Subject: Floor-rail wall printer for our mural crews

Hello,

We fit out hotels, schools and shops, and our crews still paint murals by hand. We want our own wall printer: a machine that runs along a rail on the floor and prints four-colour pictures straight onto an upright wall. We expect to take 200 a year.

One set-up should cover a picture 2.4 m wide and 1.6 m high, starting no more than 0.9 m above the floor. That picture should take 45 minutes at most and be dry to the touch when the machine leaves. Neighbouring bands must meet within 0.2 mm. Walls may be 30 mm out of flat across the picture, and the machine should stop before it hits a sill or a light switch. It carries 1 kg of ink and our operator's laptop (362 x 218 mm, 2.3 kg) at standing height.

Our rooms have 3.2 m ceilings. We can clear 3.6 m of floor along the wall and 1 m out from it, and floors can be 10 mm out of level. Two people bring the machine in a van, so no piece may be longer than 2 m and the whole may weigh 110 kg at most. Someone leaning on it with 150 N at laptop height, from any side, must not tip it.

Power is an ordinary 230 V socket, 900 W at most. One stop button must end all movement, and nothing may drop when the power fails.

We can pay €6,000 a machine. We know you are a small machine-building shop, so please plan without moulds or dies, and with two fitters on assembly.

Regards,
Head of fit-out

**Design reasoning**

## What 45 minutes asks for

I print in overlapping upright bands and step 3 mm after each, so a 2.4 m picture takes 800 bands. In 45 minutes each band may last 3.4 s. At 0.8 m/s a 1.6 m pass takes 2.0 s. I allow 0.65 s for turning, stepping and settling, which gives 800 x 2.65 s, or 35 minutes. The head therefore scans up and down on a light carriage, and the heavy tower only makes small steps. Scanning sideways would throw about 70 kg to and fro at every pass.

Ink that dries at once needs a UV lamp behind the head in either direction, so one lamp sits above it and one below. Each pass runs on by 56 mm until the trailing lamp has covered the picture's edge.

## Two rails and a narrow tower

A push of 150 N at 1.07 m sets the track's width. The rails are 460 mm apart, with feet on lines 452 mm apart. At 87.5 kg, with the centre of mass about midway, the machine tips at 858 N x 0.226 m / 1.07 m = 181 N. Rails 300 mm apart would tip at about 117 N. A single rail would need outriggers that travel with the tower.

The track is 3 m long, in two 1.5 m sections. The trolley's width comes straight off the travel, so I keep it to 240 mm: 3000 - 240 - 2 x 20 mm of buffer leaves 2720 mm. Twelve screw feet level the track, and the end feet stand 7.5 mm beyond the outermost rollers at either end of travel. Castors carry each section while it is moved.

The front rail alone guides. Four acetal rollers with V rims run in its chamfered slots, two above and two beneath. The rear rollers are plain and float across their rail, so the gauge need not be exact. A 65 mm wheel shares the rear load. Eccentric axles press the lower rollers up. A ground linear rail on the floor would guide better, but it costs more and lies in building dust.

## Eight hundred steps without slip

A driven friction wheel is cheap, but 0.1% of slip adds up to 2.4 mm over the picture. I use a steel rack on the front rail. A 20-tooth pinion of 5 mm pitch on a 10:1 gearbox moves 10 mm per motor turn, or 0.05 mm per full step. Printing always steps the same way, so the 0.1 mm of backlash stays on one side.

At speed the stepper gives 0.68 N m x 10 x 0.94 / 0.0159 m = 400 N. Ramping the tower at 0.3 m/s² takes about 25 N, so half the motor's rated current is enough.

## A mast that comes apart

The mast is a ladder set square to the wall, with two posts 220 mm apart on centres. A single post 35 mm deep has its material within 17.5 mm of its middle. The ladder has it at 110 mm, which is more than forty times as stiff in pure bending. The four rungs are far apart, so the real gain is smaller.

Posts, rails and trolley are sawn from slotted 6063 profile. Welded steel tube of 70 x 35 x 2 mm needs a jig and machining after welding, and over the 15 m of double profile it adds about 14 kg. At this price and volume, sawing and screwing wins.

The mast splits 1730 mm above the floor. Dowels and splice bars line up the wall post. The lower guide rail runs 120 mm past that joint, so both rail ends lie on the same post.

## Lifting at 0.8 m/s

A 16 mm screw of 16 mm lead would have to turn at 3000 rpm. At 2.1 m long it whirls at about 450 rpm. A 15 mm toothed belt has no such limit.

Carriage, nose and ink come to about 8.8 kg, or 86 N. A 1.27 N m servo on a 3:1 right-angle gearbox gives about 220 N at the belt. Peak force is held to 550 N, which is 55 N on each of the ten teeth in mesh. Two blocks on a size 15 rail carry the carriage. The servo has a spring-applied brake.

The belt's two ends meet in a clamp on the carriage, and if one slips, the carriage falls. The belt is tensioned to 275 N, so an end may pull with up to 550 + 275 = 825 N. Six teeth would hold only 330 N of that and leave the rest to friction. The clamp takes 16 teeth of each end, which hold 16 x 55 N = 880 N. It is 160 mm long and reaches down past the carriage plate, as the top pulley leaves no room above.

The ink tanks stand loose in their tray, so an upward stop must stay below 1 g. From 0.8 m/s that takes 33 mm.

## Following the wall

A slide moves the nose 80 mm on two miniature rails. Its screw has a 2 mm lead and locks itself, so this axis needs no brake. A fixed support rated 700 N takes the thrust; the motor can push with 300 N at most. Two ultrasonic probes above the nose and two below it measure the wall. One above and one below, 40 mm from the nose's left edge, would miss an obstacle at its right edge, 83 mm beside their axis. The second pair therefore stands 60 mm further right. Its signals share the first pair's plugs and leads, and the carriage's board reads all four.

At an obstacle the lift runs on for 17 ms x 0.8 m/s = 14 mm and brakes in about 7 mm. That is 21 of the 32.5 mm between the nose and a probe's axis.

## Cabinet, leads and stop

A welded steel cabinet on the trolley holds supplies, drives and boards behind a door, with three fans. The laptop stands on top. Leads reach the carriage through a drag chain of 49 links, and the chain's length sets the lowest head position.

The stop button works a two-channel relay. It drops the contactor that feeds the lift and travel drives, and it cuts the gap motor, the lamps and the brake's coil.

## Work that suits 200 a year

Sheet pieces are laser-cut and folded: 1.2 to 2 mm for covers and cabinet, 3 to 6 mm for the shelf and the drives' brackets. Only plates that align guides or the head, and a few small blocks, are milled from 6061. Rollers and axles are turned. Lamp ducts and probe holders are sintered nylon, which needs no mould. Motors, gearboxes, guides, rack, head and electronics are bought.

## Bench and site

The fitters join the track, roll the trolley on from the right end, lower the travel drive into the rack and close the ends. Upper mast and belt follow, then cabinet, carriage, chain and leads. For transport the belt and the upper switch's lead come off, the upper mast lifts away, one end plate and its limit flag are unscrewed, and the tower rolls off the rail. The belt must be tensioned to 275 N again at each site, with a belt gauge.

## Check against the brief

- **Picture width:** met, 2.68 m between switches for 2.4 m.
- **Picture height:** met. The carriage runs 1.96 m between its switches; lamp run-on and stopping leave about 1.78 m for 1.6 m.
- **Lowest line:** met, about 0.78 m where 0.9 m is allowed.
- **Time:** 35 minutes calculated; settling of the mast is to be tested.
- **Dry ink:** to be tested.
- **Bands within 0.2 mm:** to be tested. Rail sag may lean the mast by about 3 mm at its top, spread over many bands.
- **Wall 30 mm out of flat:** met, with 74 mm between switches. Slopes above 25 mm per metre need a slower pass, as the slide moves at 20 mm/s.
- **Obstacles:** to be tested. The nose's right edge lies 123 - 100 = 23 mm beside the nearest probe's axis, and its left edge 40 mm. The test must show that the beams reach both edges, and that there is no crosstalk among the four probes. The nozzles lie 159 mm beyond the probes' tips, so the left edge takes a beam of 14 degrees to each side; if the probes' data sheet gives less, a third pair must go in there.
- **Ink and laptop:** met. Four 250 ml tanks hold about 1 kg, and the 440 x 295 mm shelf at 1.07 m takes the 362 x 218 mm laptop.
- **Ceiling:** met, 2.88 m over the ink tubes at the top of travel, under 3.2 m.
- **Floor space:** met, 3.27 m along the wall with the laptop's leads, apart from the trailing mains lead, and 0.83 m out from it; 3.6 m and 1 m are free.
- **Uneven floor:** met, 15 mm of foot adjustment for 10 mm.
- **Longest piece:** met, 1.81 m for the lower tower, within 2 m.
- **Two people and a van:** missed. The lower tower weighs about 60 kg, a heavy lift for two. It must roll onto a wheeled cart and up a ramp into the van; cart and ramp have 12 kg left under the 110 kg limit. Standing at track height, the tower reaches 1730 + 120 = 1850 mm, so the fit through the van's door, the hold against tipping on the ramp and the weight of both aids have still to be worked out.
- **Mass:** 87.5 kg budgeted. Adding up the pieces gives nearer 97.5 kg. Both stay under 110 kg, but without the cart and ramp; to be weighed with them.
- **Tipping:** met by calculation, 181 N against 150 N toward or away from the wall, and more along the track.
- **Power:** supplies of 240, 120, 67 and 65 W and the 400 W servo add up to 892 W before losses; to be measured. Losses would take that past 900 W, so the main board lets the lift gain speed at no more than 1 g, though an obstacle halt still brakes harder: it then draws at most 2 x 86 N x 0.8 m/s = 138 W, and the sum is 630 W before losses.
- **Stop and power failure:** the circuit covers all three axes. The carriage sinks a few millimetres before the brake bites; to be tested.
- **Price:** not costed. Sawn profile, folded sheet and plastic rollers serve it. A priced parts list and the assembly hours must show whether €6,000 covers it.
- **Two fitters:** not shown for 200 machines a year; the same hours must settle it.

One weak spot remains: an emergency halt on the way up lets the tanks hop about 26 mm in their tray. A strap across them must hold them down before release; it isn't in the model yet. The model below still lacks the cart with its ramp, which holds up its release.

design.py (build123d, millimetres) builds the pieces and their assembly, and ends with product, the parts list, where each made piece names the folder of its shop programs. Part 1 of 4:

FILE: design.py
"""Floor-rail vertical wall mural printer: x runs along the track, y toward the wall, z up."""

import functools
import math
from collections import defaultdict, namedtuple

from build123d import *


X, Y, Z = Vector(1, 0, 0), Vector(0, 1, 0), Vector(0, 0, 1)

# Slotted profile, 35 x 35 and 35 x 70, for slot-8 T-nuts
BAR = 35
HALF = BAR / 2
BAR_CORNER = 2
SLOT, SLOT_LIP, SLOT_ROOM, SLOT_DEPTH = 8.2, 2.5, 17, 10.5
BAR_WEB = 1.5
BAR_WALL = 1.8
CORE, CORE_THREAD = 6.8, 24
VEE = 2  # 45 degree chamfers on the two slots that guide the trolley
DOWEL, DOWEL_SEAT = (8, 24), (8.02, 13)  # ISO 2338 in reamed cores, at the joints of track and mast

# Track
SECTION = 1500
TRACK_JOINT = -160
TRACK_ENDS = (TRACK_JOINT - SECTION, TRACK_JOINT + SECTION)
RAIL_Y = (40, 500)
GAUGE = RAIL_Y[1] - RAIL_Y[0]
CASTOR_HEIGHT, CASTOR_NUT, CASTOR_INSET = 46, 4, 85
FOOT_PAD, FOOT_STEM = (30, 12), 70  # screwed down, the feet level the track and keep it from rolling or tipping
FOOT_STATIONS, FOOT_OFFSET = (225, 1200, 1470), 13.5  # from the joint; outward from the rail's inner slot
FOOT_BLOCK, FOOT_BLOCK_SCREWS, FOOT_WALL = (56, 35, 30), 32, 8
TIE_BOTTOM = CASTOR_HEIGHT + CASTOR_NUT
RAIL_BOTTOM = TIE_BOTTOM + BAR
RAIL_TOP = RAIL_BOTTOM + BAR
TIE_INSET = 290  # from the joint
END_TIE_INSET = 95
SPLICE_LENGTH, SPLICE_WIDTH, SPLICE_BASE, SPLICE_TONGUE, SPLICE_RISE = 120, 16, 4, 7.8, 2
SPLICE_SCREWS = (-48, -12, 12, 48)
PLATE = 6
END_PLATE_HEIGHT = 98
BUFFER_LENGTH = 20
LIMIT_FLAG, LIMIT_FLAG_INSET, LIMIT_FLAG_SCREWS, LIMIT_FLAG_Z = (36, 25, 3), 38, 20, (RAIL_BOTTOM + 8, RAIL_TOP + 20)

# Rack and pinion: circular pitch 5, pressure angle 20, 100 mm a turn
RACK_PITCH, PRESSURE_ANGLE, PINION_TEETH, BACKLASH = 5, 20, 20, 0.1
MODULE = RACK_PITCH / math.pi
RACK, RACK_Y = 15, RAIL_Y[0] + HALF
RACK_SCREWS = [SECTION / 2 + 260 * (k - 2.5) for k in range(6)]
PINION_D = PINION_TEETH * MODULE

# Lift belt and pulleys: HTD 5M, 15 wide, 20 teeth
BELT_WIDTH, BELT = 15, 3.2
PULLEY_TEETH, BELT_PITCH, PULLEY_D, PULLEY_FLANGE = 20, 5, 30.6, 36
BELT_TOOTH = (3, 2.1)  # wide and deep
WHEEL_REACH = 26.5  # from a gearbox's face to the middle of its pulley or pinion

# Trolley
WIDTH, TROLLEY_DEPTH = 240, 540
TROLLEY_BOTTOM = 150
TROLLEY_TOP = TROLLEY_BOTTOM + BAR
TROLLEY_MID = TROLLEY_BOTTOM + HALF
ROLLER_PLATE = (96, 145)
ROLLER_BOLT_PITCH, SPARE_HOLE_DROP = 32, 71
ROLLER_D, ROLLER_WIDTH, SHOULDER_RELIEF = 27, 16, 0.5
SEAT_MOUTH, ROLLER_SEAT, EDGE_BREAK = 19, 21.92, 0.4  # for two 608 bearings
BEARING_BORE, BEARING_D, BEARING_WIDTH = 8, 22, 7
AXLE_HEX, AXLE_HEX_LENGTH, AXLE_COLLAR, AXLE_SHOULDER, AXLE_LENGTH, AXLE_JOURNAL = 12, 13, 11.8, 14.5, 33.5, 8.005  # k5 for the bearings
CLIP_GROOVE, CLIP, CLIP_PLAY, END_FLOAT = 6, 0.7, 0.05, 0.1  # for a DIN 6799 clip
ECCENTRIC = 0.8
WHEEL_D, WHEEL_X, WHEEL_SLEEVE = 65, 98, 25.5
HANGER, HANGER_PLATE, HANGER_PITCH = (110, 48), 10, 86

# Travel drive
BRACKET = 4
GEARBOX, GEARBOX_PILOT, GEARBOX_CIRCLE, GEARBOX_LENGTH = 60, 50, 70, 60
GEARBOX_HOLES = GEARBOX_CIRCLE / math.sqrt(2)
TRAVEL_RATIO = 10
PINION_Z = RAIL_TOP + RACK - MODULE + PINION_D / 2
TRAVEL_WEB, TRAVEL_FLANGE, TRAVEL_FLANGE_SCREWS, MESH_TRIM = (72, 68), (60, 32), (24, 48), 1.5
PINION_GUARD, PINION_GUARD_TAB, PINION_GUARD_SCREWS, PINION_GUARD_GAP = (66, 40), 17, 86, 2
TRAVEL_SWITCH_Y = 105
TRAVEL = (TRACK_ENDS[0] + BUFFER_LENGTH, TRACK_ENDS[1] - BUFFER_LENGTH - WIDTH)

# Cabinet
DEPTH, CABINET_HEIGHT = 250, 883
WALL, DECK = 1.2, 2
WALL_BOTTOM = TROLLEY_TOP + DECK
WALL_HEIGHT = CABINET_HEIGHT - 2 * DECK
CABINET_TOP = TROLLEY_TOP + CABINET_HEIGHT
SIDE_FRONT, BACK_RETURN, SIDE_FLANGE = 23.5, 22, 18
PLINTH_HEIGHT = 50
PIVOT, THRUST_WASHER = 9, 1
DOOR_BOTTOM, DOOR_HEIGHT, DOOR_DEPTH = WALL_BOTTOM + PLINTH_HEIGHT + THRUST_WASHER, 817, 20
DOOR_STOP_PLAY, DOOR_SWING = 0.2, 207
SLEEVE = (10, 5.3, 10.5)  # outside, bore, length
CLINCH = {3: (4.2, 6.3, 1.5), 4: (5.4, 7.9, 2), 5: (6.4, 8.7, 2)}  # self-clinching nuts: hole, across, high
PIVOT_NUT = CLINCH[5][2]
LATCH_X, LATCH_Z, LATCH_BOX, LATCH_SCREWS, LATCH_SPINDLE = 187, 643, (22, 78), 46, 28
FAN_Y, FAN_Z, FAN_HOLES, FAN_OPENING, GUARD = 131, (408, 578, 748), 82.5, 88, (100, 8)  # 92 mm fans
SOCKET_Y, SOCKET_Z, SOCKET_BOX, SOCKET_SCREWS = 168, 1032, (18, 14), 28
VENT, VENT_PITCH, VENT_COUNT, VENT_Z = (60, 5), (72, 14), (2, 14), 560
BUTTON_HOLE, BUTTON_Y = 22.3, 60  # for 22 mm switches
BUTTON_Z = {"Main switch": 925, "Stop button": 800, "Reset button": 720}  # the stop is in sight and in reach below the shelf
RESISTOR, RESISTOR_AT, RESISTOR_SCREWS = (40, 140, 20), (70, 360), 154
FLOOR_SCREW_Y, WELD_NUT = (140, 215), (14, 6.5)
FLOOR_PORTS, FLOOR_PORT_D = ((70, 135), (WIDTH - 70, 135), (48, 210)), 10
CAP_AT, CAP_MAGNET, CAP_MAGNETS = (85, 60), (10, 3), 70  # the nozzle cap is kept on the floor behind the door
CAP_ELBOW, CAP_ELBOW_D = Vector(-20, 0, 26), 8
CAP_RECESS, CAP_LIP, CAP_LIP_WALL, CAP_LIP_RISE = 4, (48, 34), 1.5, 0.8
BACK_PORT, BACK_PORT_D = (120, 236), 36
EARTH_STUD = (60, 225)
CABINET_TIES = [(x, z) for x in (BAR + HALF, WIDTH - BAR - HALF) for z in (400, 1000)]  # in line with the open door
MAST_EARTH = (WIDTH - BAR - HALF, 248)  # the slot is scraped bare under this screw's nut
SHELF_X, SHELF_FRONT, SHELF_EDGE, SHELF_SHEET = (-55, 385), -45, 14, 3
SHELF_TOP = CABINET_TOP + SHELF_SHEET
SHELF_SCREWS = [(x, y) for x in (35, 205) for y in (50, 150)]
GLANDS, GLAND_HOLE, GLAND_NUT_ROOM = ((92, 222), (130, 222), (168, 222)), 16.3, 30
RISER_NOTCH, EDGING = (34, 9), 1

# Electrical panel
PANEL, PANEL_SHEET, PANEL_X, PANEL_Z, PANEL_STANDOFF, PANEL_SCREWS = (190, 780), 5, 125, 650, 10, (170, 380)
DIN_LENGTH, DIN_ROWS, DIN_SCREWS = 170, (320, 165), 140
MAIN_BOARD, MAIN_BOARD_AT = (150, 110), (0, 20)
IO_BOARD, IO_BOARD_AT = (100, 80), (-30, -100)
FILTER_AT, FILTER_SCREWS = (58, -100), 85
SERVO_DRIVE_AT, SERVO_DRIVE_SCREWS = (-45, -270), 172
STEP_DRIVE_AT, STEP_DRIVE_SCREWS, LAPTOP_SUPPLY_AT = (8, -270), 112, (58, -270)
BOARD, BOARD_INSET, BOARD_HOLE, SPACER = 1.6, 5, 3.2, 8
IO_PLUGS = {
    "supply": (-33, 31), "relay": (-13, 31), "carriage": (9, 31), "coil": (30, 31), "brake": (42, 20), "main": (42, -9), "servo": (-42, 21),
    "fan 1": (-42, -16), "fan 2": (-42, -4), "fan 3": (-42, 8), "left": (-28, -33), "right": (-12, -33), "bottom": (4, -33), "top": (20, -33),
}

# Mast
POST_X, SHORT_POST_X = WIDTH - BAR, BAR
ROOM_POST_Y = DEPTH + HALF
WALL_POST_Y = TROLLEY_DEPTH - BAR - HALF
RUNG_LENGTH = WALL_POST_Y - ROOM_POST_Y - BAR
LOWER_POST, UPPER_POST = 1545, 1035
MAST_JOINT = TROLLEY_TOP + LOWER_POST
MAST_TOP = MAST_JOINT + UPPER_POST
LOW_RUNG_Z = 565
LOWER_RUNGS, UPPER_RUNGS = (LOW_RUNG_Z, 1385), (2222, MAST_TOP - BAR)
POST_TIE = POST_X - SHORT_POST_X - 2 * BAR
GUSSET_HEIGHT, GUSSET_SILL, GUSSET_POST_SCREWS, GUSSET_BAR_SCREWS = 145, 70, (50, 110), 95
FISHPLATE = (30, 85)
MAST_COVER, MAST_COVER_X, MAST_COVER_SHEET = (40, 12), 48, 1.5
HOOD_RISE, HOOD_REACH, HOOD_RADIUS = 15, 20, 10
MAST_COVER_SCREWS = (120, 600)

# Lift: size 15 profile rail, block holes 26 x 26
GUIDE, GUIDE_PITCH, GUIDE_FACE = 15, 60, POST_X - BAR
GUIDE_BOTTOM = 530
GUIDE_JOINT = MAST_JOINT + 2 * GUIDE_PITCH  # the lower rail bridges the mast's joint, so that both rail ends lie on one post
BLOCK_HEIGHT, BLOCK_WIDTH, BLOCK_LENGTH, BLOCK_HOLES, BLOCK_SPREAD = 28, 34, 62, 26, 35
NUT_BAR = (16, 4)
LIFT_BELT_X, LIFT_BELT_Y = 182, 443.5
LIFT_PULLEY_Z = 240
LIFT_RATIO, BEVEL_AXIS, BEVEL_REACH = 3, 88, 80
LIFT_BRACKET_EDGE, LIFT_FOOT, LIFT_FOOT_SCREWS = 34, 82, (25, 65)
NIP_GUARD, NIP_GAP, NIP_SCREWS, NIP_GRIP = (27, 16, 30, 72), 1.5, (42, 62), 8
TOP_PLATE_REACH = (61, 62.5)
FORK_SHEET, FORK_WIDTH, FORK_SPAN, FORK_TOP, FORK_TOE, FORK_SCREWS, TAKE_UP = 3, 40, 29, 24, 14, 28, 6
TOP_PULLEY_Z = MAST_TOP - TAKE_UP - FORK_TOP
BUFFER_AT, BUFFER_D = (POST_X - HALF, WALL_POST_Y + BAR), 25  # behind the wall post
BUFFER_ARM, BUFFER_ARM_SCREWS = (58, 25, 44), 28
LIFT_STOP, LIFT_STOP_SCREWS = (44, 35, 30), 22
ANCHOR, ANCHOR_TOP, ANCHOR_SCREWS, GRIP_PLATE = (33, 160), 30, 44, 6
ANCHOR_ENDS = (ANCHOR_TOP - ANCHOR[1], ANCHOR_TOP)  # from the carriage's middle; further up it would meet the top pulley
GRIP_SCREWS = [(x, y) for x in (-12, 12) for y in (-110, -80, -50, -20, 10)]

# Carriage
HEAD_Z = 1090
LIFT = (-424, 1589)  # lower down, the drag chain's moving run is used up
LIFT_STOP_Z = [HEAD_Z + end + side * (BUFFER_ARM[2] / 2 + BUFFER_LENGTH + LIFT_STOP[0] / 2) for end, side in zip(LIFT, (-1, 1))]
SWITCH, SWITCH_REACH = (27, 12, 8), 21  # from its screw to its tip, which stops short of the passing guide blocks
LIFT_OVERRUN = 25  # from a limit switch to its buffer
LIFT_SWITCH_Z = [HEAD_Z + end + edge - side * LIFT_OVERRUN for end, edge, side in zip(LIFT, ANCHOR_ENDS, (-1, 1))]
CARRIAGE_PLATE, CARRIAGE_HEIGHT, CARRIAGE_Y = 8, 126, (330, 595)
CARRIAGE_X = GUIDE_FACE - BLOCK_HEIGHT - CARRIAGE_PLATE
ANCHOR_DEPTH = LIFT_BELT_X - PULLEY_D / 2 - BELT - CARRIAGE_X - CARRIAGE_PLATE
SKIN = 1.5
COVER_X, COVER_Y, COVER_SCREW_Y = 3, (328, 585), (440, 560)
COVER_HEIGHT = CARRIAGE_HEIGHT + 2 * SKIN
DISPLAY_Y, DISPLAY_RISE, DISPLAY_WINDOW, DISPLAY_HOLES = 381, 28, (72, 25), (75, 31)  # 1602 module
KEY_SLOT, KEY_SLOT_Y, KEY_SLOT_DROP, KEY_SCREWS = (60, 5), 377, 13, 72
TUBE_SLOT_X, TUBE_SLOT_WIDTH, TUBE_SLOT_Y = 27, 26, 432
CABLE_PORT, CABLE_PORT_Y = (46, 38), 378
GAP_BOARD, GAP_BOARD_Y = (100, 90), 480
GAP_PLUGS = {
    "supply": (-30, -37), "upper lamp": (-12, -37), "lower lamp": (2, -37), "head": (14, -37), "link": (29, -37),
    "motor": (-43, -14), "keys": (-43, 5), "display": (-43, 24),
    "upper probe": (-26, 38), "lower probe": (-11, 38), "back": (4, 38), "forward": (19, 38),
}
CARRIAGE_EARTH = (345, 45)  # along the plate and under its middle
TRAY, TRAY_X, TRAY_Y = (160, 85, 80), 104, 375.5
TANK, TANK_PITCH = (37, 78, 119), 38.5
TRAY_SCREWS = [(x * TANK_PITCH, y) for x in (-1.5, 0.5) for y in (-25, 25)]

# Gap axis: size 12 miniature rails, NEMA 17 motor, Tr8 x 2 screw
GAP = (-55, 25)
MINI_RAIL, MINI_RAIL_Y, MINI_PITCH, MINI_HEIGHT, MINI_HOLES = 150, 520, 25, 13, 20
SLIDE_PLATE, SLIDE_Y, SLIDE_REAR, SLIDE_STEP, SLIDE_WAIST = 6, 535, 35, 115, 110
SLIDE_X = CARRIAGE_X - MINI_HEIGHT - SLIDE_PLATE
STOP_PIN, STOP_PIN_Y, STOP_PIN_SEAT, STOP_SLOT = 6, 570, 5.98, 6.6
SCREW_X, SCREW_Y, LEAD, JOURNAL = 100, (398, 555), 2, (6, 39)
SUPPORT_BLOCK, SUPPORT_BLOCK_Y, SUPPORT_PILOT, SUPPORT_CIRCLE = 12, 418, 22, 28  # for an FK6 fixed support
MOUNT, MOUNT_Y, MOUNT_HEIGHT, MOUNT_SCREWS, NEMA17_HOLES, NEMA17_PILOT = 8, 373, 44, 28, 31, 22
NUT_BLOCK, NUT_BLOCK_Y, NUT_BLOCK_HEIGHT, NUT_BLOCK_NOSE, NUT_BLOCK_SCREWS, NUT_D, NUT_HOLES = 12, 502, 36, 14, 26, 12, 20
FLAG, FLAG_Y, GAP_OVERRUN, GAP_SWITCH_DROP = (12, 36, 3), NUT_BLOCK_Y + NUT_BLOCK / 2, 3, 10
GAP_SWITCH_Y = [FLAG_Y + end + side * (FLAG[0] / 2 - GAP_OVERRUN) for end, side in zip(GAP, (-1, 1))]
HEAD_BOARD, HEAD_BOARD_Y = (120, 90), 675

# Nose
NOSE_Y, NOSE_WIDTH, NOSE_HEIGHT = (532, 758), 123, 135
NOSE_INSIDE = NOSE_HEIGHT - 2 * SKIN
SLIT, SLIT_PITCH, SLIT_COUNT, SLIT_Y = (8, 112), 23, 9, 646
NOSE_SCREW_Y, NOSE_SIDE_SCREWS = (670, 735), 80
HEAD_PLATE, HEAD_PLATE_Y, HEAD_PLATE_SCREWS, NOZZLE_X = 6, 750, (-45, 0, 45), 55
HEAD_PLATE_PLAY = 0.5  # to each folded flange of the nose cover
NOZZLE_WINDOW, HEAD_SCREWS = (50, 36), ((-30, 24), (30, 24), (0, -25))
NOZZLE_GUARD, GUARD_SCREWS = (86, 62, 3), (74, 48)
DATUM_PIN, DATUM_PRESS, DATUM_SLIP = (3, 10), 2.98, 3.02  # ISO 2338
HEAD_DATUMS, PLATE_DATUMS = ((-30, -24), (30, -24)), 50
LAMP, LAMP_OFFSET, LAMP_WINDOW, LAMP_SCREWS, LASER_AT = (72, 28, 70), 48, (50, 16), 62, (49, 55)
DUCT_BASE, DUCT_WALL, DUCT_PLAY = 3, 1.5, 0.4
EXHAUST, EXHAUST_PITCH, EXHAUST_COUNT, EXHAUST_Y = (62, 6), 10, 5, 707
PROBE_X, PROBE_Y, PROBE_RISE, PROBE_D = (40, 100), 572, 32.5, 18  # M18 probes; the right pair watches the nose's right edge
HOLDER_FOOT, HOLDER_LEG, HOLDER_RING, HOLDER_EYE, HOLDER_SCREWS = (38, 28, 3), 8, (26, 16), (15, 12), 28

# Drag chain
CHAIN_WIDTH, CHAIN_HEIGHT, CHAIN_PITCH, CHAIN_SIDE, CHAIN_BASE = 56, 22, 30, 4, 3
CHAIN_LINKS, CHAIN_TURN, CHAIN_PIVOT, CHAIN_ENDS = 49, 36, 12, (24, 45)
CHAIN_FACE = CHAIN_HEIGHT / 2 + 0.5  # from a pivot to the back of its end link
CHAIN_Y = ROOM_POST_Y + HALF + CHAIN_FACE
CHAIN_START, CHAIN_END = Vector(CHAIN_Y, 1692), Vector(CHAIN_Y + 71, 971)  # the pivots on the post and on the carriage, as (y, z)
CHAIN_BRACKET, CHAIN_BRACKET_SCREWS = (60, 24, 36), (40, 14)

# Laptop
LAPTOP, LAPTOP_AT, LID, LID_LEAN = (362, 218, 18), (-14, -44), (247, 7), 15

# Screws: clearance holes, thread pitches, and heads as (across, high, key)
CLEARANCE = {3: 3.4, 4: 4.5, 5: 5.5, 6: 6.6, 8: 9}
COUNTERBORE = {3: 6.5, 4: 8, 8: 13.5}
PITCH = {3: 0.5, 4: 0.7, 5: 0.8, 6: 1, 8: 1.25, 12: 1, 16: 1.5, 18: 1, 22: 1.5}
HEADS = {
    "Cap": {3: (5.5, 3, 2.5), 4: (7, 4, 3), 5: (8.5, 5, 4), 8: (13, 8, 6)},
    "Button": {3: (5.7, 1.65, 2), 4: (7.6, 2.2, 2.5), 5: (9.5, 2.75, 3), 6: (10.5, 3.3, 4), 8: (14, 4.4, 5)},
    "Locking": {8: (13, 9, 6)},
    "Sunk": {3: (6.72, 1.86, 2)},
}
LOCK_WASHER = 1  # captive under a locking screw's head
KEY_HOLE = 6.6  # for a 5 mm key
DRILL_POINT = 118


# ---------------------------------------------------------------- features

Bore = namedtuple("Bore", "at way d depth thread pilot seat sink", defaults=(0, 0, 0, 0))


def plain(d, spots, way, depth):
    """Through holes that enter at the spots."""
    return [Bore(Vector(spot), way, d, depth) for spot in spots]


def clear(size, spots, way, depth, seat=0, sunk=False):
    """Clearance holes for screws, with a counterbore of depth seat or a countersink."""
    sink = HEADS["Sunk"][size][0] if sunk else COUNTERBORE[size] if seat else 0
    return [Bore(Vector(spot), way, CLEARANCE[size], depth, seat=seat, sink=sink) for spot in spots]


def tapped(size, spots, way, depth, blind=False):
    """Threads; a blind one is drilled three pitches deeper."""
    return [Bore(Vector(spot), way, size, depth, PITCH[size], depth + 3 * PITCH[size] if blind else 0) for spot in spots]


def reamed(d, spots, way, depth):
    """Blind seats for dowels."""
    return [Bore(Vector(spot), way, d, depth, pilot=depth) for spot in spots]


def clinched(size, spots, way, depth):
    """Holes for self-clinching nuts, which stand on the face where the hole enters."""
    return plain(CLINCH[size][0], spots, way, depth)


def grid(pitch_x, pitch_y, z=0, centre=(0, 0)):
    """The corners of a rectangle, or the two ends of a line where one pitch is 0."""
    return [(centre[0] + x, centre[1] + y, z) for x in sorted({-pitch_x / 2, pitch_x / 2}) for y in sorted({-pitch_y / 2, pitch_y / 2})]


def board_spots(size, z=0, centre=(0, 0)):
    return grid(size[0] - 2 * BOARD_INSET, size[1] - 2 * BOARD_INSET, z, centre)


def every(table):
    return [hole for holes in table.values() for hole in holes]


def drill(holes):
    """Takes the holes out of the part that is being built."""
    cutters = []
    for hole in holes:
        r, rim = hole.d / 2, hole.sink / 2
        mouth = [(rim, 0), (rim, hole.seat), (r, hole.seat)] if hole.seat else [(rim, 0), (r, rim - r)] if rim else [(r, 0)]
        core = (hole.d - hole.thread) / 2
        point = core / math.tan(math.radians(DRILL_POINT / 2))
        floor = [(core, hole.depth), (core, hole.pilot), (0, hole.pilot + point)] if hole.pilot else [(0, hole.depth)]
        side = Face(Wire.make_polygon([(u, 0, w) for u, w in dict.fromkeys([(0, 0), *mouth, (r, hole.depth), *floor])]))
        cutters.append(Plane(hole.at, z_dir=hole.way) * Solid.revolve(side, 360, Axis.Z))
    add(cutters, mode=Mode.SUBTRACT)


def block(xs, ys, zs, mode=Mode.ADD):
    with Locations((min(xs), min(ys), min(zs))):
        Box(abs(xs[1] - xs[0]), abs(ys[1] - ys[0]), abs(zs[1] - zs[0]), align=Align.MIN, mode=mode)


def rod(d, start, way, length, mode=Mode.ADD):
    with Locations(Plane(Vector(start), z_dir=way)):
        Cylinder(d / 2, length, align=(Align.CENTER, Align.CENTER, Align.MIN), mode=mode)


def barrel(*steps, mode=Mode.ADD):
    """Cylinders about Z, each as (diameter, from, to)."""
    for d, start, end in steps:
        rod(d, (0, 0, start), Z, end - start, mode)


def span(size, centre=0):
    return centre - size / 2, centre + size / 2


def fold(plane, corners, sheet, reach, radius=None):
    """Bent sheet: corners are those of its outside in the plane, reach its ends along the plane's normal."""
    radius = radius or sheet
    outside = [Vector(corner) for corner in corners]
    ways = [(b - a).normalized() for a, b in zip(outside, outside[1:])]
    inward = [ways[0].cross(ways[1]).cross(way) * sheet for way in ways]
    inside = [outside[0] + inward[0], *(p + a + b for p, a, b in zip(outside[1:], inward, inward[1:])), outside[-1] + inward[-1]]
    with BuildSketch() as section:
        with BuildLine():
            FilletPolyline(*outside, radius=radius + sheet)
            FilletPolyline(*inside, radius=radius)
            Line(outside[0], inside[0])
            Line(outside[-1], inside[-1])
        make_face()
    extrude(plane.offset(reach[0]) * section.sketch.face(), amount=reach[1] - reach[0], dir=plane.z_dir)


def slab(size, zs, corner, centre=(0, 0), plane=Plane.XY, mode=Mode.ADD):
    """A rounded rectangle, extruded between two heights over the plane."""
    with BuildSketch() as outline:
        with Locations(centre):
            RectangleRounded(size[0], size[1], corner)
    extrude(plane.offset(zs[0]) * outline.sketch.face(), amount=zs[1] - zs[0], dir=plane.z_dir, mode=mode)


def hexagon(flats, zs, mode=Mode.ADD):
    with BuildSketch() as outline:
        RegularPolygon(flats / 2, 6, major_radius=False)
    extrude(Plane.XY.offset(zs[0]) * outline.sketch.face(), amount=zs[1] - zs[0], mode=mode)


def turned(outline):
    """Revolves (radius, z) corners about Z."""
    revolve(Face(Wire.make_polygon([(r, 0, z) for r, z in outline])), Axis.Z)


# ---------------------------------------------------------------- profiles


@functools.cache
def bar_section(cells, vee):
    """One or two cells of 35 mm, each with a core for M8 and a T-slot in every free side; vee chamfers two opposite slots."""
    centres = (0,) if cells == 1 else (-HALF, HALF)
    floor, room, under = HALF - SLOT_DEPTH, SLOT_ROOM / 2, HALF - SLOT_LIP
    flank = [(SLOT / 2, HALF), (SLOT / 2, under), (room, under), (room, room + BAR_WEB), (floor - BAR_WEB, floor)]
    slots = [Pos(x, 0) * Rot(Z=turn) for x in centres for turn in (0, 180)] + [Pos(centres[0], 0) * Rot(Z=90), Pos(centres[-1], 0) * Rot(Z=-90)]
    void = HALF - room - 2 * BAR_WALL
    with BuildSketch() as section:
        RectangleRounded(cells * BAR, BAR, BAR_CORNER)
        with Locations(*slots):
            Polygon(*reversed(flank), *((-u, v) for u, v in flank), align=None, mode=Mode.SUBTRACT)
        with Locations(*((x, 0) for x in centres)):
            Circle(CORE / 2, mode=Mode.SUBTRACT)
        with GridLocations(cells * BAR - 2 * BAR_WALL - void, BAR - 2 * BAR_WALL - void, 2, 2):
            Rectangle(void, void, mode=Mode.SUBTRACT)
        if cells == 2:
            neck, belly = HALF - room - BAR_WALL, HALF - floor
            quarter = [(belly, floor - BAR_WEB), (neck, floor - BAR_WEB + belly - neck), (neck, HALF - BAR_WALL)]
            upper = quarter + [(-u, v) for u, v in reversed(quarter)]
            Polygon(*upper, *((-u, -v) for u, v in upper), align=None, mode=Mode.SUBTRACT)
        if vee:
            with Locations(*slots[:2]):
                Polygon((SLOT / 2, HALF - vee), (SLOT / 2 + vee, HALF), (-SLOT / 2 - vee, HALF), (-SLOT / 2, HALF - vee), align=None, mode=Mode.SUBTRACT)
    return section.sketch


def cores(cells, start=None, end=None, depth=CORE_THREAD):
    """M8 threads in the cores, at the bar's start and at its end."""
    centres = (0,) if cells == 1 else (-HALF, HALF)
    return [hole for z, way in ((start, Z), (end, -Z)) if z is not None for hole in tapped(8, [(x, 0, z) for x in centres], way, depth)]


def dowel_seats(z, way):
    return reamed(DOWEL_SEAT[0], grid(BAR, 0, z), way, DOWEL_SEAT[1])


def butt_holes(spots, way):
    """For screws into another profile; their heads lie sunk on the slot's floor."""
    return clear(8, spots, way, BAR, seat=SLOT_DEPTH)


def rung_holes(rungs, foot, way):
    return butt_holes([Vector(HALF, 0, z - foot + rise) - way * HALF for z in rungs for rise in (-HALF, HALF)], way)


Bar = namedtuple("Bar", "cells length holes vee", defaults=(0,))
CROSS_BAR = WIDTH - 2 * BAR
BARS = {
    "Guide rail": Bar(2, SECTION, {
        "dowels": dowel_seats(0, Z), "cores": cores(2, end=SECTION),
        "rack": clear(4, [(HALF, HALF - SLOT_DEPTH, z) for z in RACK_SCREWS], -Y, BAR - 2 * SLOT_DEPTH)}, VEE),
    "Track rail": Bar(2, SECTION, {"dowels": dowel_seats(0, Z)}),
    "Track tie": Bar(2, GAUGE, {
        "rails": butt_holes([(x, HALF, z) for x in (-HALF, HALF) for z in (HALF, GAUGE - HALF)], -Y),
        "castors": clear(8, [(-HALF, HALF, z) for z in (CASTOR_INSET, GAUGE - CASTOR_INSET)], -Y, BAR)}),
    "Side bar": Bar(1, TROLLEY_DEPTH, {
        "cores": cores(1, 0, TROLLEY_DEPTH),
        "cabinet": butt_holes([(0, HALF, z) for z in FLOOR_SCREW_Y], -Y),
        "posts": butt_holes([(0, HALF, z) for z in (ROOM_POST_Y, WALL_POST_Y)], -Y)}),
    "Cross bar": Bar(1, CROSS_BAR, {}),
    "Middle bar": Bar(1, CROSS_BAR, {"posts": butt_holes([(0, HALF, z) for z in (HALF, CROSS_BAR - HALF)], -Y)}),
    "Room post": Bar(2, LOWER_POST, {
        "cores": cores(2, 0), "rungs": rung_holes(LOWER_RUNGS, TROLLEY_TOP, Y),
        "key": plain(KEY_HOLE, [(BAR, 0, LOWER_POST - HALF)], -X, 2 * BAR)}),
    "Wall post": Bar(2, LOWER_POST, {"cores": cores(2, 0), "dowels": dowel_seats(LOWER_POST, -Z), "rungs": rung_holes(LOWER_RUNGS, TROLLEY_TOP, -Y)}),
    "Short post": Bar(2, LOWER_POST, {"cores": cores(2, 0), "key": plain(KEY_HOLE, [(-BAR, 0, LOWER_POST - HALF)], X, 2 * BAR)}),
    "Upper room post": Bar(2, UPPER_POST, {"rungs": rung_holes(UPPER_RUNGS, MAST_JOINT, Y)}),
    "Upper wall post": Bar(2, UPPER_POST, {
        "cores": cores(2, end=UPPER_POST, depth=12.5), "dowels": dowel_seats(0, Z), "rungs": rung_holes(UPPER_RUNGS, MAST_JOINT, -Y)}),
    "Rung": Bar(2, RUNG_LENGTH, {"cores": cores(2, 0, RUNG_LENGTH)}),
    "Post tie": Bar(1, POST_TIE, {"cores": cores(1, 0, POST_TIE)}),
}


def bar(name):
    cells, length, holes, vee = BARS[name]
    with BuildPart() as part:
        extrude(bar_section(cells, vee), amount=length)
        if holes:
            drill(every(holes))
    return part.part


def make_guide_rail():
    """The front rail: it carries the rack, and its V-slots alone guide the trolley."""
    return bar("Guide rail")


def make_track_rail():
    return bar("Track rail")


def make_track_tie():
    return bar("Track tie")


def make_side_bar():
    return bar("Side bar")


def make_cross_bar():
    return bar("Cross bar")


def make_middle_bar():
    return bar("Middle bar")


def make_room_post():
    return bar("Room post")


def make_wall_post():
    return bar("Wall post")


def make_short_post():
    return bar("Short post")


def make_upper_room_post():
    return bar("Upper room post")


def make_upper_wall_post():
    return bar("Upper wall post")


def make_rung():
    return bar("Rung")


def make_post_tie():
    return bar("Post tie")


# ---------------------------------------------------------------- track

SPLICE_HOLES = tapped(6, [(x, 0, SPLICE_BASE + SPLICE_RISE) for x in SPLICE_SCREWS], -Z, SPLICE_BASE + SPLICE_RISE)


def make_splice_bar():
    """Lies in the slots of two profiles; four set screws jack it against their lips."""
    with BuildPart() as part:
        block(span(SPLICE_LENGTH), span(SPLICE_WIDTH), (0, SPLICE_BASE))
        block(span(SPLICE_LENGTH), span(SPLICE_TONGUE), (SPLICE_BASE, SPLICE_BASE + SPLICE_RISE))
        drill(SPLICE_HOLES)
    return part.part


END_PLATE_HOLES = {
    "rail": clear(8, grid(BAR, 0, PLATE, (0, HALF)), -Z, PLATE),
    "buffer": tapped(6, [(0, TROLLEY_MID - RAIL_BOTTOM, 0)], Z, PLATE),
}


def make_end_plate():
    """Carries the buffer that stops the trolley"""
    with BuildPart() as part:
        slab((2 * BAR, END_PLATE_HEIGHT), (0, PLATE), 5, (0, END_PLATE_HEIGHT / 2))
        drill(every(END_PLATE_HOLES))
    return part.part


FOOT_BLOCK_HOLES = {
    "rail": clear(8, grid(FOOT_BLOCK_SCREWS, 0), Z, FOOT_BLOCK[2]),
    "foot": tapped(8, [(0, -FOOT_OFFSET, 0)], Z, FOOT_BLOCK[2]),
}
FOOT_BLOCK_MIDDLE = FOOT_BLOCK[1] / 2 - FOOT_OFFSET - FOOT_WALL


def make_foot_block():
    """Puts a foot under the rail's middle and leaves the lower rollers their way"""
    length, width, height = FOOT_BLOCK
    with BuildPart() as part:
        block(span(length), span(width, FOOT_BLOCK_MIDDLE), (0, height))
        drill(every(FOOT_BLOCK_HOLES))
    return part.part


LIMIT_FLAG_HOLES = clear(4, [(x, LIMIT_FLAG[2], RAIL_BOTTOM + HALF - LIMIT_FLAG_Z[1]) for x in span(LIMIT_FLAG_SCREWS)], -Y, LIMIT_FLAG[2])


def make_limit_flag():
    """On the guide rail's inner side; a travel switch passes 2 mm over it"""
    width, reach, sheet = LIMIT_FLAG
    with BuildPart() as part:
        fold(Plane.YZ, [(0, LIMIT_FLAG_Z[0] - LIMIT_FLAG_Z[1]), (0, 0), (reach, 0)], sheet, span(width))
        drill(LIMIT_FLAG_HOLES)
    return part.part


# ---------------------------------------------------------------- trolley

ROLLER_DROPS = (TROLLEY_TOP - RAIL_TOP - ROLLER_D / 2, TROLLEY_TOP - RAIL_BOTTOM + ROLLER_D / 2)
ROLLER_PLATE_HOLES = {
    "core": clear(8, [(HALF, -HALF, PLATE)], -Z, PLATE),
    "slot": clear(8, [(HALF + k * ROLLER_BOLT_PITCH, -HALF, PLATE) for k in (1, 2)], -Z, PLATE),
    "spare": clear(8, [(HALF + k * ROLLER_BOLT_PITCH, -SPARE_HOLE_DROP, PLATE) for k in (0, 2)], -Z, PLATE),
    "axles": clear(6, [(HALF, -ROLLER_DROPS[0], PLATE), (HALF + ECCENTRIC, -ROLLER_DROPS[1], PLATE)], -Z, PLATE),
}


def make_roller_plate():
    """Ties a corner of the trolley and holds one roller over the rail and one under it."""
    width, height = ROLLER_PLATE
    with BuildPart() as part:
        slab(ROLLER_PLATE, (0, PLATE), 3, (width / 2, -height / 2))
        drill(every(ROLLER_PLATE_HOLES))
    return part.part


def roller(rim):
    """rim: (radius, z) corners up to the middle. A bearing's seat from each side; the rib between them locates the roller both ways."""
    seat = ROLLER_SEAT / 2
    near = [(SEAT_MOUTH / 2, BEARING_WIDTH), (seat, BEARING_WIDTH), (seat, EDGE_BREAK), (seat + EDGE_BREAK, 0), (rim[0][0] - EDGE_BREAK, 0), *rim]
    with BuildPart() as part:
        turned(near + [(r, ROLLER_WIDTH - z) for r, z in reversed(near)])
    return part.part


def make_roller():
    """Plain, so that it floats across the rear rail whatever the gauge"""
    return roller([(ROLLER_D / 2, EDGE_BREAK)])


VEE_SHOULDER, VEE_CROWN = ROLLER_D / 2 - SHOULDER_RELIEF, ROLLER_D / 2 + VEE
VEE_FLANK = ((ROLLER_WIDTH - SLOT) / 2 - VEE - SHOULDER_RELIEF, (ROLLER_WIDTH - SLOT) / 2)


def make_guide_roller():
    """Both flanks bear in the guide rail's V, so weight and preload leave the trolley no side play"""
    return roller([(VEE_SHOULDER, EDGE_BREAK), (VEE_SHOULDER, VEE_FLANK[0]), (VEE_CROWN, VEE_FLANK[1])])


CLIP_Z = AXLE_SHOULDER + ROLLER_WIDTH + END_FLOAT
GROOVE = (CLIP_Z, CLIP_Z + CLIP + CLIP_PLAY)


def axle_holes(offset):
    return tapped(6, [(offset, 0, 0)], Z, 10, blind=True)


def axle(offset):
    collar, journal = AXLE_COLLAR / 2, AXLE_JOURNAL / 2
    with BuildPart() as part:
        hexagon(AXLE_HEX, (0, AXLE_HEX_LENGTH))
        turned([(0, AXLE_HEX_LENGTH), (collar, AXLE_HEX_LENGTH), (collar, AXLE_SHOULDER), (journal, AXLE_SHOULDER), (journal, GROOVE[0]),
                (CLIP_GROOVE / 2, GROOVE[0]), (CLIP_GROOVE / 2, GROOVE[1]), (journal, GROOVE[1]), (journal, AXLE_LENGTH - EDGE_BREAK),
                (journal - EDGE_BREAK, AXLE_LENGTH), (0, AXLE_LENGTH)])
        drill(axle_holes(offset))
    return part.part


def make_axle():
    return axle(0)


def make_eccentric_axle():
    """Turned by its hexagon to preload a pair of rollers on their rail, then locked by its screw"""
    return axle(ECCENTRIC)


WHEEL_Z = RAIL_TOP + WHEEL_D / 2
HANGER_HOLES = {
    "bar": clear(6, grid(HANGER_PITCH, 0, HANGER_PLATE), -Z, HANGER_PLATE),
    "wheel": tapped(8, [(0, WHEEL_Z - TROLLEY_MID, HANGER_PLATE)], -Z, HANGER_PLATE),
}


def make_wheel_hanger():
    with BuildPart() as part:
        slab(HANGER, (0, HANGER_PLATE), 5, (0, HALF - 1.5 - HANGER[1] / 2))
        drill(every(HANGER_HOLES))
    return part.part


def gearbox_holes(face, way, sheet):
    """The pilot and four screws of a 60 mm flange in a bracket."""
    return {"pilot": plain(GEARBOX_PILOT + 0.3, [(0, face, 0)], way, sheet),
            "gearbox": clear(5, [(x, face, z) for x, z, _ in grid(GEARBOX_HOLES, GEARBOX_HOLES)], way, sheet)}


TRAVEL_FLANGE_Z = TROLLEY_MID - PINION_Z
TRAVEL_BRACKET_HOLES = {
    **gearbox_holes(0, Y, BRACKET),
    "guard": tapped(4, [(x, 0, TRAVEL_FLANGE_Z) for x in span(PINION_GUARD_SCREWS)], Y, BRACKET),
}
TRAVEL_SLOTS = [hole for side in (-1, 1) for hole in clear(6, [(side * (CROSS_BAR / 2 - BRACKET), y, TRAVEL_FLANGE_Z) for y in TRAVEL_FLANGE_SCREWS], X * side, BRACKET)]


def make_travel_bracket():
    """Spans the trolley and carries the travel gearbox; its slots set the pinion's backlash"""
    side, (reach, height) = CROSS_BAR / 2, TRAVEL_FLANGE
    top = TRAVEL_FLANGE_Z + height / 2
    with BuildPart() as part:
        fold(Plane.XY, [(-side, reach), (-side, 0), (side, 0), (side, reach)], BRACKET, span(height, TRAVEL_FLANGE_Z))
        slab(TRAVEL_WEB, (-BRACKET, 0), 5, (0, top - TRAVEL_WEB[1] / 2), Plane.XZ)
        with BuildSketch(Plane.YZ):
            with Locations(*((y, TRAVEL_FLANGE_Z) for y in TRAVEL_FLANGE_SCREWS)):
                SlotCenterToCenter(2 * MESH_TRIM, CLEARANCE[6], rotation=90)
        extrude(amount=side, both=True, mode=Mode.SUBTRACT)
        drill(every(TRAVEL_BRACKET_HOLES))
    return part.part


PINION_GUARD_HOLES = clear(4, [(x, -SKIN, TRAVEL_FLANGE_Z) for x in span(PINION_GUARD_SCREWS)], Y, SKIN)


def make_pinion_guard():
    """Stands astride the rack, under the cabinet's floor, and keeps fingers out of the mesh"""
    side, depth, gap = PINION_GUARD[0] / 2, PINION_GUARD[1], PINION_GUARD_GAP
    zs = (RAIL_TOP + gap - PINION_Z, TROLLEY_TOP - gap - PINION_Z)
    with BuildPart() as part:
        fold(Plane.XY, [(-side, -depth / 2), (-side, -depth), (side, -depth), (side, -depth / 2)], SKIN, zs)
        for way in (-1, 1):
            fold(Plane.XY, [(way * (side + PINION_GUARD_TAB), 0), (way * (side - SKIN), 0), (way * (side - SKIN), -depth / 2)], SKIN, zs)
        block(span(2 * side), span(RACK + 2 * gap, BRACKET - WHEEL_REACH), (zs[0], zs[0] + RACK), Mode.SUBTRACT)
        drill(PINION_GUARD_HOLES)
    return part.part


# ---------------------------------------------------------------- mast

POST_SPAN = WALL_POST_Y - ROOM_POST_Y
GUSSET_HOLES = clear(8, [*grid(GUSSET_BAR_SCREWS, 0, PLATE), *(spot for y in GUSSET_POST_SCREWS for spot in grid(POST_SPAN, 0, PLATE, (0, y)))], -Z, PLATE)


def make_gusset():
    """Squares both posts to the trolley's side bar"""
    foot = 1 - HALF
    with BuildPart() as part:
        with BuildSketch():
            with Locations((0, foot)):
                Rectangle(POST_SPAN + BAR - 2, GUSSET_HEIGHT, align=(Align.CENTER, Align.MIN))
            with Locations((0, foot + GUSSET_SILL)):
                Trapezoid(POST_SPAN - BAR, GUSSET_HEIGHT - GUSSET_SILL, 60, rotation=180, align=(Align.CENTER, Align.MAX), mode=Mode.SUBTRACT)
            fillet(vertices(), 6)
        extrude(amount=PLATE)
        drill(GUSSET_HOLES)
    return part.part


FISHPLATE_HOLES = clear(8, grid(0, BAR, PLATE), -Z, PLATE)


def make_fishplate():
    with BuildPart() as part:
        slab(FISHPLATE, (0, PLATE), 6)
        drill(FISHPLATE_HOLES)
    return part.part


GUIDE_LENGTHS = {"lower": GUIDE_JOINT - GUIDE_BOTTOM, "upper": MAST_TOP - GUIDE_JOINT}
NUT_BAR_LENGTHS = {"lower": MAST_JOINT - GUIDE_BOTTOM, "upper": MAST_TOP - MAST_JOINT - GUIDE}


def guide_steps(length):
    """Where a guide's screws stand, counted from a joint."""
    return [GUIDE_PITCH * (k + 0.5) for k in range(round(length / GUIDE_PITCH))]


def nut_bar_holes(length):
    return tapped(4, [(x, 0, NUT_BAR[1]) for x in guide_steps(length)], -Z, NUT_BAR[1])


def nut_bar(length):
    with BuildPart() as part:
        block((0, length), span(NUT_BAR[0]), (0, NUT_BAR[1]))
        drill(nut_bar_holes(length))
    return part.part


def make_lower_nut_bar():
    """Lies in the wall post's slot and takes the guide's screws"""
    return nut_bar(NUT_BAR_LENGTHS["lower"])


def make_upper_nut_bar():
    return nut_bar(NUT_BAR_LENGTHS["upper"])


LIFT_FOOT_Z = TROLLEY_TOP - LIFT_PULLEY_Z
LIFT_BRACKET_HOLES = {
    **gearbox_holes(PLATE, -Y, PLATE),
    "foot": clear(6, [(WIDTH - HALF - LIFT_BELT_X, -y, LIFT_FOOT_Z + PLATE) for y in LIFT_FOOT_SCREWS], -Z, PLATE),
}


def make_lift_bracket():
    """Stands on the side bar and carries the lift's gearbox"""
    with BuildPart() as part:
        fold(Plane.YZ, [(PLATE, LIFT_BRACKET_EDGE), (PLATE, LIFT_FOOT_Z), (-LIFT_FOOT, LIFT_FOOT_Z)], PLATE, (-LIFT_BRACKET_EDGE, WIDTH - BAR_CORNER - LIFT_BELT_X))
        drill(every(LIFT_BRACKET_HOLES))
    return part.part


NIP_DEPTH = WALL_POST_Y - HALF - LIFT_BELT_Y + BELT_WIDTH / 2
NIP_HOLES = clear(4, [(POST_X - HALF - LIFT_BELT_X, y, NIP_GRIP) for y in NIP_SCREWS], -Z, NIP_GRIP)


def make_nip_guard():
    """Fills the room between the lift belt's runs where they meet the pulley"""
    width, toe, instep, top = NIP_GUARD
    with BuildPart() as part:
        block(span(width), (toe, instep), (0, NIP_DEPTH))
        block(span(width), (instep, top), (0, NIP_GRIP))
        barrel((PULLEY_FLANGE + 2 * NIP_GAP, 0, NIP_DEPTH), mode=Mode.SUBTRACT)
        drill(NIP_HOLES)
    return part.part


STOP_HOLES = clear(8, grid(LIFT_STOP_SCREWS, 0, LIFT_STOP[2]), -Z, LIFT_STOP[2])


def make_lift_stop():
    """Meets a buffer of the carriage while the guide blocks still have 20 mm of rail before them"""
    length, width, height = LIFT_STOP
    with BuildPart() as part:
        block(span(length), span(width), (0, height))
        drill(STOP_HOLES)
    return part.part


TOP_PLATE_HOLES = {
    "post": clear(8, grid(BAR, 0, PLATE), -Z, PLATE),
    "fork": clear(5, grid(FORK_SCREWS, 0, PLATE, (LIFT_BELT_X - POST_X, LIFT_BELT_Y - WALL_POST_Y)), -Z, PLATE),
}


def make_top_plate():
    left, front = TOP_PLATE_REACH
    with BuildPart() as part:
        slab((left + BAR, front + HALF), (0, PLATE), 3, ((BAR - left) / 2, (HALF - front) / 2))
        drill(every(TOP_PLATE_HOLES))
    return part.part


FORK_HOLES = {
    "axle": plain(8.4, [(0, y, 0) for y in (-FORK_SPAN / 2, FORK_SPAN / 2 - FORK_SHEET)], Y, FORK_SHEET),
    "tension": tapped(5, grid(FORK_SCREWS, 0, FORK_TOP), -Z, FORK_SHEET),
}


def make_idler_fork():
    """Hangs by the heads of two screws; lock nuts on the top plate draw it up to tension the lift belt."""
    side = FORK_SPAN / 2
    with BuildPart() as part:
        fold(Plane.YZ, [(-side, -FORK_TOE), (-side, FORK_TOP), (side, FORK_TOP), (side, -FORK_TOE)], FORK_SHEET, span(FORK_WIDTH))
        drill(every(FORK_HOLES))
    return part.part


MAST_COVER_HOLES = clear(4, [(SHORT_POST_X + HALF - MAST_COVER_X, -MAST_COVER[1], z) for z in MAST_COVER_SCREWS], Y, MAST_COVER_SHEET)


def make_mast_cover():
    """A channel over the leads on the short post, with a hood where they turn over its top."""
    side, depth, height = MAST_COVER[0] / 2, MAST_COVER[1], MAST_JOINT - SHELF_TOP
    with BuildPart() as part:
        fold(Plane.XY, [(-side, 0), (-side, -depth), (side, -depth), (side, 0)], MAST_COVER_SHEET, (0, height))
        fold(Plane.YZ, [(-depth, height - HOOD_RISE), (-depth, height + HOOD_RISE), (HOOD_REACH, height + HOOD_RISE)], MAST_COVER_SHEET,
             span(MAST_COVER[0] - 4 * MAST_COVER_SHEET), HOOD_RADIUS)
        drill(MAST_COVER_HOLES)
    return part.part


# ---------------------------------------------------------------- cabinet

FLOOR_HOLES = {
    "trolley": clear(8, [(x, y, DECK) for x in (HALF, WIDTH - HALF) for y in FLOOR_SCREW_Y], -Z, DECK),
    "access": plain(11, [(PIVOT, PIVOT, DECK)], -Z, DECK),
    "ports": plain(FLOOR_PORT_D, [(x, y, 0) for x, y in FLOOR_PORTS], Z, DECK),
}


def make_cabinet_floor():
    with BuildPart() as part:
        slab((WIDTH, DEPTH), (0, DECK), 2, (WIDTH / 2, DEPTH / 2))
        drill(every(FLOOR_HOLES))
    return part.part


def riser_notch(zs):
    """The leads' way up behind the mast cover"""
    slab((RISER_NOTCH[0], 2 * RISER_NOTCH[1]), zs, 3, (MAST_COVER_X, DEPTH), mode=Mode.SUBTRACT)


TOP_HOLES = {
    "shelf": clinched(5, [(x, y, 0) for x, y in SHELF_SCREWS], Z, DECK),
    "pivot": clinched(5, [(PIVOT, PIVOT, DECK)], -Z, DECK),
    "glands": plain(GLAND_NUT_ROOM, [(x, y, DECK) for x, y in GLANDS], -Z, DECK),
}


def make_cabinet_top():
    with BuildPart() as part:
        slab((WIDTH, DEPTH), (0, DECK), 2, (WIDTH / 2, DEPTH / 2))
        riser_notch((0, DECK))
        drill(every(TOP_HOLES))
    return part.part


PANEL_SPOTS = [(x, y) for x in span(PANEL_SCREWS[0]) for y in (-PANEL_SCREWS[1], 0, PANEL_SCREWS[1])]

BACK_HOLES = {
    "standoffs": plain(7.1, [(PANEL_X + x, 0, PANEL_Z + z - WALL_BOTTOM) for x, z in PANEL_SPOTS], -Y, WALL),
    "posts": clear(6, [(x, -WALL, z - WALL_BOTTOM) for x, z in CABINET_TIES], Y, WALL),
    "mast earth": clear(6, [(MAST_EARTH[0], -WALL, MAST_EARTH[1] - WALL_BOTTOM)], Y, WALL),
    "port": plain(BACK_PORT_D, [(BACK_PORT[0], 0, BACK_PORT[1] - WALL_BOTTOM)], -Y, WALL),
    "earth": plain(4, [(EARTH_STUD[0], 0, EARTH_STUD[1] - WALL_BOTTOM)], -Y, WALL),
}


def make_cabinet_back():
    with BuildPart() as part:
        fold(Plane.XY, [(WALL, -BACK_RETURN), (WALL, 0), (WIDTH - WALL, 0), (WIDTH - WALL, -BACK_RETURN)], WALL, (0, WALL_HEIGHT))
        drill(every(BACK_HOLES))
    return part.part


def side_wall(inward):
    fold(Plane.XY, [(inward * SIDE_FLANGE, SIDE_FRONT), (0, SIDE_FRONT), (0, DEPTH)], WALL, (0, WALL_HEIGHT))


FAN_SIDE_HOLES = {
    "fans": plain(FAN_OPENING, [(0, FAN_Y, z - WALL_BOTTOM) for z in FAN_Z], X, WALL),
    "guards": clear(4, [(0, y, z) for level in FAN_Z for y, z, _ in grid(FAN_HOLES, FAN_HOLES, 0, (FAN_Y, level - WALL_BOTTOM))], X, WALL),
    "socket": clear(3, [(WALL, y, SOCKET_Z - WALL_BOTTOM) for y in span(SOCKET_SCREWS, SOCKET_Y)], -X, WALL),
}


def make_fan_side():
    with BuildPart() as part:
        side_wall(1)
        slab([size + 0.6 for size in SOCKET_BOX], (0, WALL), 1, (SOCKET_Y, SOCKET_Z - WALL_BOTTOM), Plane.YZ, Mode.SUBTRACT)
        drill(every(FAN_SIDE_HOLES))
    return part.part


VENT_SIDE_HOLES = {
    "buttons": plain(BUTTON_HOLE, [(0, BUTTON_Y, z - WALL_BOTTOM) for z in BUTTON_Z.values()], -X, WALL),
    "resistor": clear(4, [(0, RESISTOR_AT[0], z - WALL_BOTTOM) for z in span(RESISTOR_SCREWS, RESISTOR_AT[1])], -X, WALL),
}


def make_vent_side():
    """Lets the fans' air out, and carries the switches and the braking resistor"""
    with BuildPart() as part:
        side_wall(-1)
        with BuildSketch(Plane.YZ):
            with Locations((DEPTH / 2, VENT_Z - WALL_BOTTOM)):
                with GridLocations(*VENT_PITCH, *VENT_COUNT):
                    SlotOverall(*VENT)
        extrude(amount=-WALL, mode=Mode.SUBTRACT)
        drill(every(VENT_SIDE_HOLES))
    return part.part


PLINTH_HOLES = clinched(5, [(PIVOT, PIVOT, PLINTH_HEIGHT - DECK)], Z, DECK)


def make_plinth():
    bend = 2 * DECK
    with BuildPart() as part:
        fold(Plane.XY, [(0, SIDE_FRONT), (0, 0), (WIDTH, 0), (WIDTH, SIDE_FRONT)], DECK, (0, PLINTH_HEIGHT - bend))
        fold(Plane.YZ, [(0, 0), (0, PLINTH_HEIGHT), (SIDE_FRONT, PLINTH_HEIGHT)], DECK, (bend, WIDTH - bend))
        drill(PLINTH_HOLES)
    return part.part


DOOR_HOLES = {
    "pivots": plain(5.3, [(PIVOT, PIVOT, 0)], Z, WALL) + plain(5.3, [(PIVOT, PIVOT, DOOR_HEIGHT)], -Z, WALL),
    "latch": clear(3, [(LATCH_X, WALL, z - DOOR_BOTTOM) for z in span(2 * LATCH_SCREWS, LATCH_Z)], -Y, WALL),
    "earth": plain(4, [(EARTH_STUD[0], DOOR_DEPTH / 2 + 1, 0)], Z, WALL),
}


def make_door():
    """A tray on two concealed pivots; its longer right edge shuts against the side."""
    bend = 2 * WALL
    with BuildPart() as part:
        fold(Plane.XY, [(0, DOOR_DEPTH), (0, 0), (WIDTH, 0), (WIDTH, SIDE_FRONT - DOOR_STOP_PLAY)], WALL, (bend, DOOR_HEIGHT - bend))
        fold(Plane.YZ, [(DOOR_DEPTH, 0), (0, 0), (0, DOOR_HEIGHT), (DOOR_DEPTH, DOOR_HEIGHT)], WALL, (bend, WIDTH - bend))
        slab([size + 0.6 for size in LATCH_BOX], (-WALL, 0), 2, (LATCH_X, LATCH_Z - DOOR_BOTTOM), Plane.XZ, Mode.SUBTRACT)
        drill(every(DOOR_HOLES))
    return part.part


def make_spacer_sleeve():
    """Keeps the door from lifting off its lower pivot, and backs the mast cover at its screws"""
    outside, bore, length = SLEEVE
    with BuildPart() as part:
        barrel((outside, 0, length))
        barrel((bore, 0, length), mode=Mode.SUBTRACT)
    return part.part


SHELF_HOLES = {
    "cabinet": clear(5, [(x, y, 0) for x, y in SHELF_SCREWS], -Z, SHELF_SHEET),
    "pivot": plain(11, [(PIVOT, PIVOT, 0)], -Z, SHELF_SHEET),
    "glands": plain(GLAND_HOLE, [(x, y, 0) for x, y in GLANDS], -Z, SHELF_SHEET),
}


def make_shelf():
    (left, right), bend = SHELF_X, 2 * SHELF_SHEET
    with BuildPart() as part:
        fold(Plane.ZX, [(-SHELF_EDGE, left), (0, left), (0, right), (-SHELF_EDGE, right)], SHELF_SHEET, (SHELF_FRONT + bend, DEPTH))
        fold(Plane.YZ, [(SHELF_FRONT, -SHELF_EDGE), (SHELF_FRONT, 0), (DEPTH, 0)], SHELF_SHEET, (left + bend, right - bend))
        riser_notch((-SHELF_SHEET, 0))
        drill(every(SHELF_HOLES))
    return part.part


PANEL_HOLES = {
    "cabinet": clear(4, [(x, y, PANEL_SHEET) for x, y in PANEL_SPOTS], -Z, PANEL_SHEET),
    "rails": tapped(4, [spot for y in DIN_ROWS for spot in grid(DIN_SCREWS, 0, PANEL_SHEET, (0, y))], -Z, PANEL_SHEET),
    "boards": tapped(3, board_spots(MAIN_BOARD, PANEL_SHEET, MAIN_BOARD_AT) + board_spots(IO_BOARD, PANEL_SHEET, IO_BOARD_AT), -Z, PANEL_SHEET),
    "filter": tapped(4, grid(0, FILTER_SCREWS, PANEL_SHEET, FILTER_AT), -Z, PANEL_SHEET),
    "drives": tapped(4, grid(0, SERVO_DRIVE_SCREWS, PANEL_SHEET, SERVO_DRIVE_AT) + grid(0, STEP_DRIVE_SCREWS, PANEL_SHEET, STEP_DRIVE_AT), -Z, PANEL_SHEET),
    "supply": tapped(4, grid(0, STEP_DRIVE_SCREWS, PANEL_SHEET, LAPTOP_SUPPLY_AT), -Z, PANEL_SHEET),
}


def make_panel():
    """Carries the supplies, drives and boards"""
    with BuildPart() as part:
        slab(PANEL, (0, PANEL_SHEET), 4)
        drill(every(PANEL_HOLES))
    return part.part


def board_holes(size):
    return plain(BOARD_HOLE, board_spots(size, BOARD), -Z, BOARD)


def bare_board(size):
    with BuildPart() as part:
        block(span(size[0]), span(size[1]), (0, BOARD))
        drill(board_holes(size))
    return part.part


def make_io_board():
    """Branch fuses, the RUN rail, brake switch, fan outputs and five isolated inputs"""
    return bare_board(IO_BOARD)


def make_gap_board():
    """Reads the probes and the keys, drives the gap motor, the lamps and the display, and talks to the main board"""
    return bare_board(GAP_BOARD)


# ---------------------------------------------------------------- carriage

MINI_STEPS = [MINI_PITCH * (k + 0.5) - MINI_RAIL / 2 for k in range(MINI_RAIL // MINI_PITCH)]
CARRIAGE_HOLES = {
    "blocks": clear(4, [spot for y in span(2 * BLOCK_SPREAD) for spot in grid(BLOCK_HOLES, BLOCK_HOLES, 0, (0, y))], Z, CARRIAGE_PLATE, seat=4.4),
    "anchor": clear(4, grid(0, ANCHOR_SCREWS, 0, (LIFT_BELT_Y - WALL_POST_Y, 0)), Z, CARRIAGE_PLATE, seat=4.4),
    "rails": tapped(3, [(MINI_RAIL_Y - WALL_POST_Y + x, y, 0) for x in MINI_STEPS for y in span(2 * BLOCK_SPREAD)], Z, CARRIAGE_PLATE),
    "switches": tapped(3, [(y - WALL_POST_Y, -GAP_SWITCH_DROP, 0) for y in GAP_SWITCH_Y], Z, CARRIAGE_PLATE),
    "earth": tapped(4, [(CARRIAGE_EARTH[0] - WALL_POST_Y, -CARRIAGE_EARTH[1], 0)], Z, CARRIAGE_PLATE),
    "pin": plain(STOP_PIN_SEAT, [(STOP_PIN_Y - WALL_POST_Y, 0, 0)], Z, CARRIAGE_PLATE),
    "mount": clear(4, grid(0, MOUNT_SCREWS, CARRIAGE_PLATE, (MOUNT_Y + MOUNT / 2 - WALL_POST_Y, 0)), -Z, CARRIAGE_PLATE),
    "support": clear(4, grid(0, MOUNT_SCREWS, CARRIAGE_PLATE, (SUPPORT_BLOCK_Y + MOUNT / 2 - WALL_POST_Y, 0)), -Z, CARRIAGE_PLATE),
    "arm": clear(5, grid(0, BUFFER_ARM_SCREWS, 0, (BUFFER_AT[1] - WALL_POST_Y, 0)), Z, CARRIAGE_PLATE),
    "cover": [hole for side in (-1, 1) for hole in tapped(3, [(y - WALL_POST_Y, side * CARRIAGE_HEIGHT / 2, CARRIAGE_PLATE / 2) for y in COVER_SCREW_Y], Y * -side, 8, blind=True)],
}


def make_carriage_plate():
    """Rides on the lift's two blocks and carries the gap axis"""
    rear, front = CARRIAGE_Y
    with BuildPart() as part:
        slab((front - rear, CARRIAGE_HEIGHT), (0, CARRIAGE_PLATE), 3, ((rear + front) / 2 - WALL_POST_Y, 0))
        drill(every(CARRIAGE_HOLES))
    return part.part
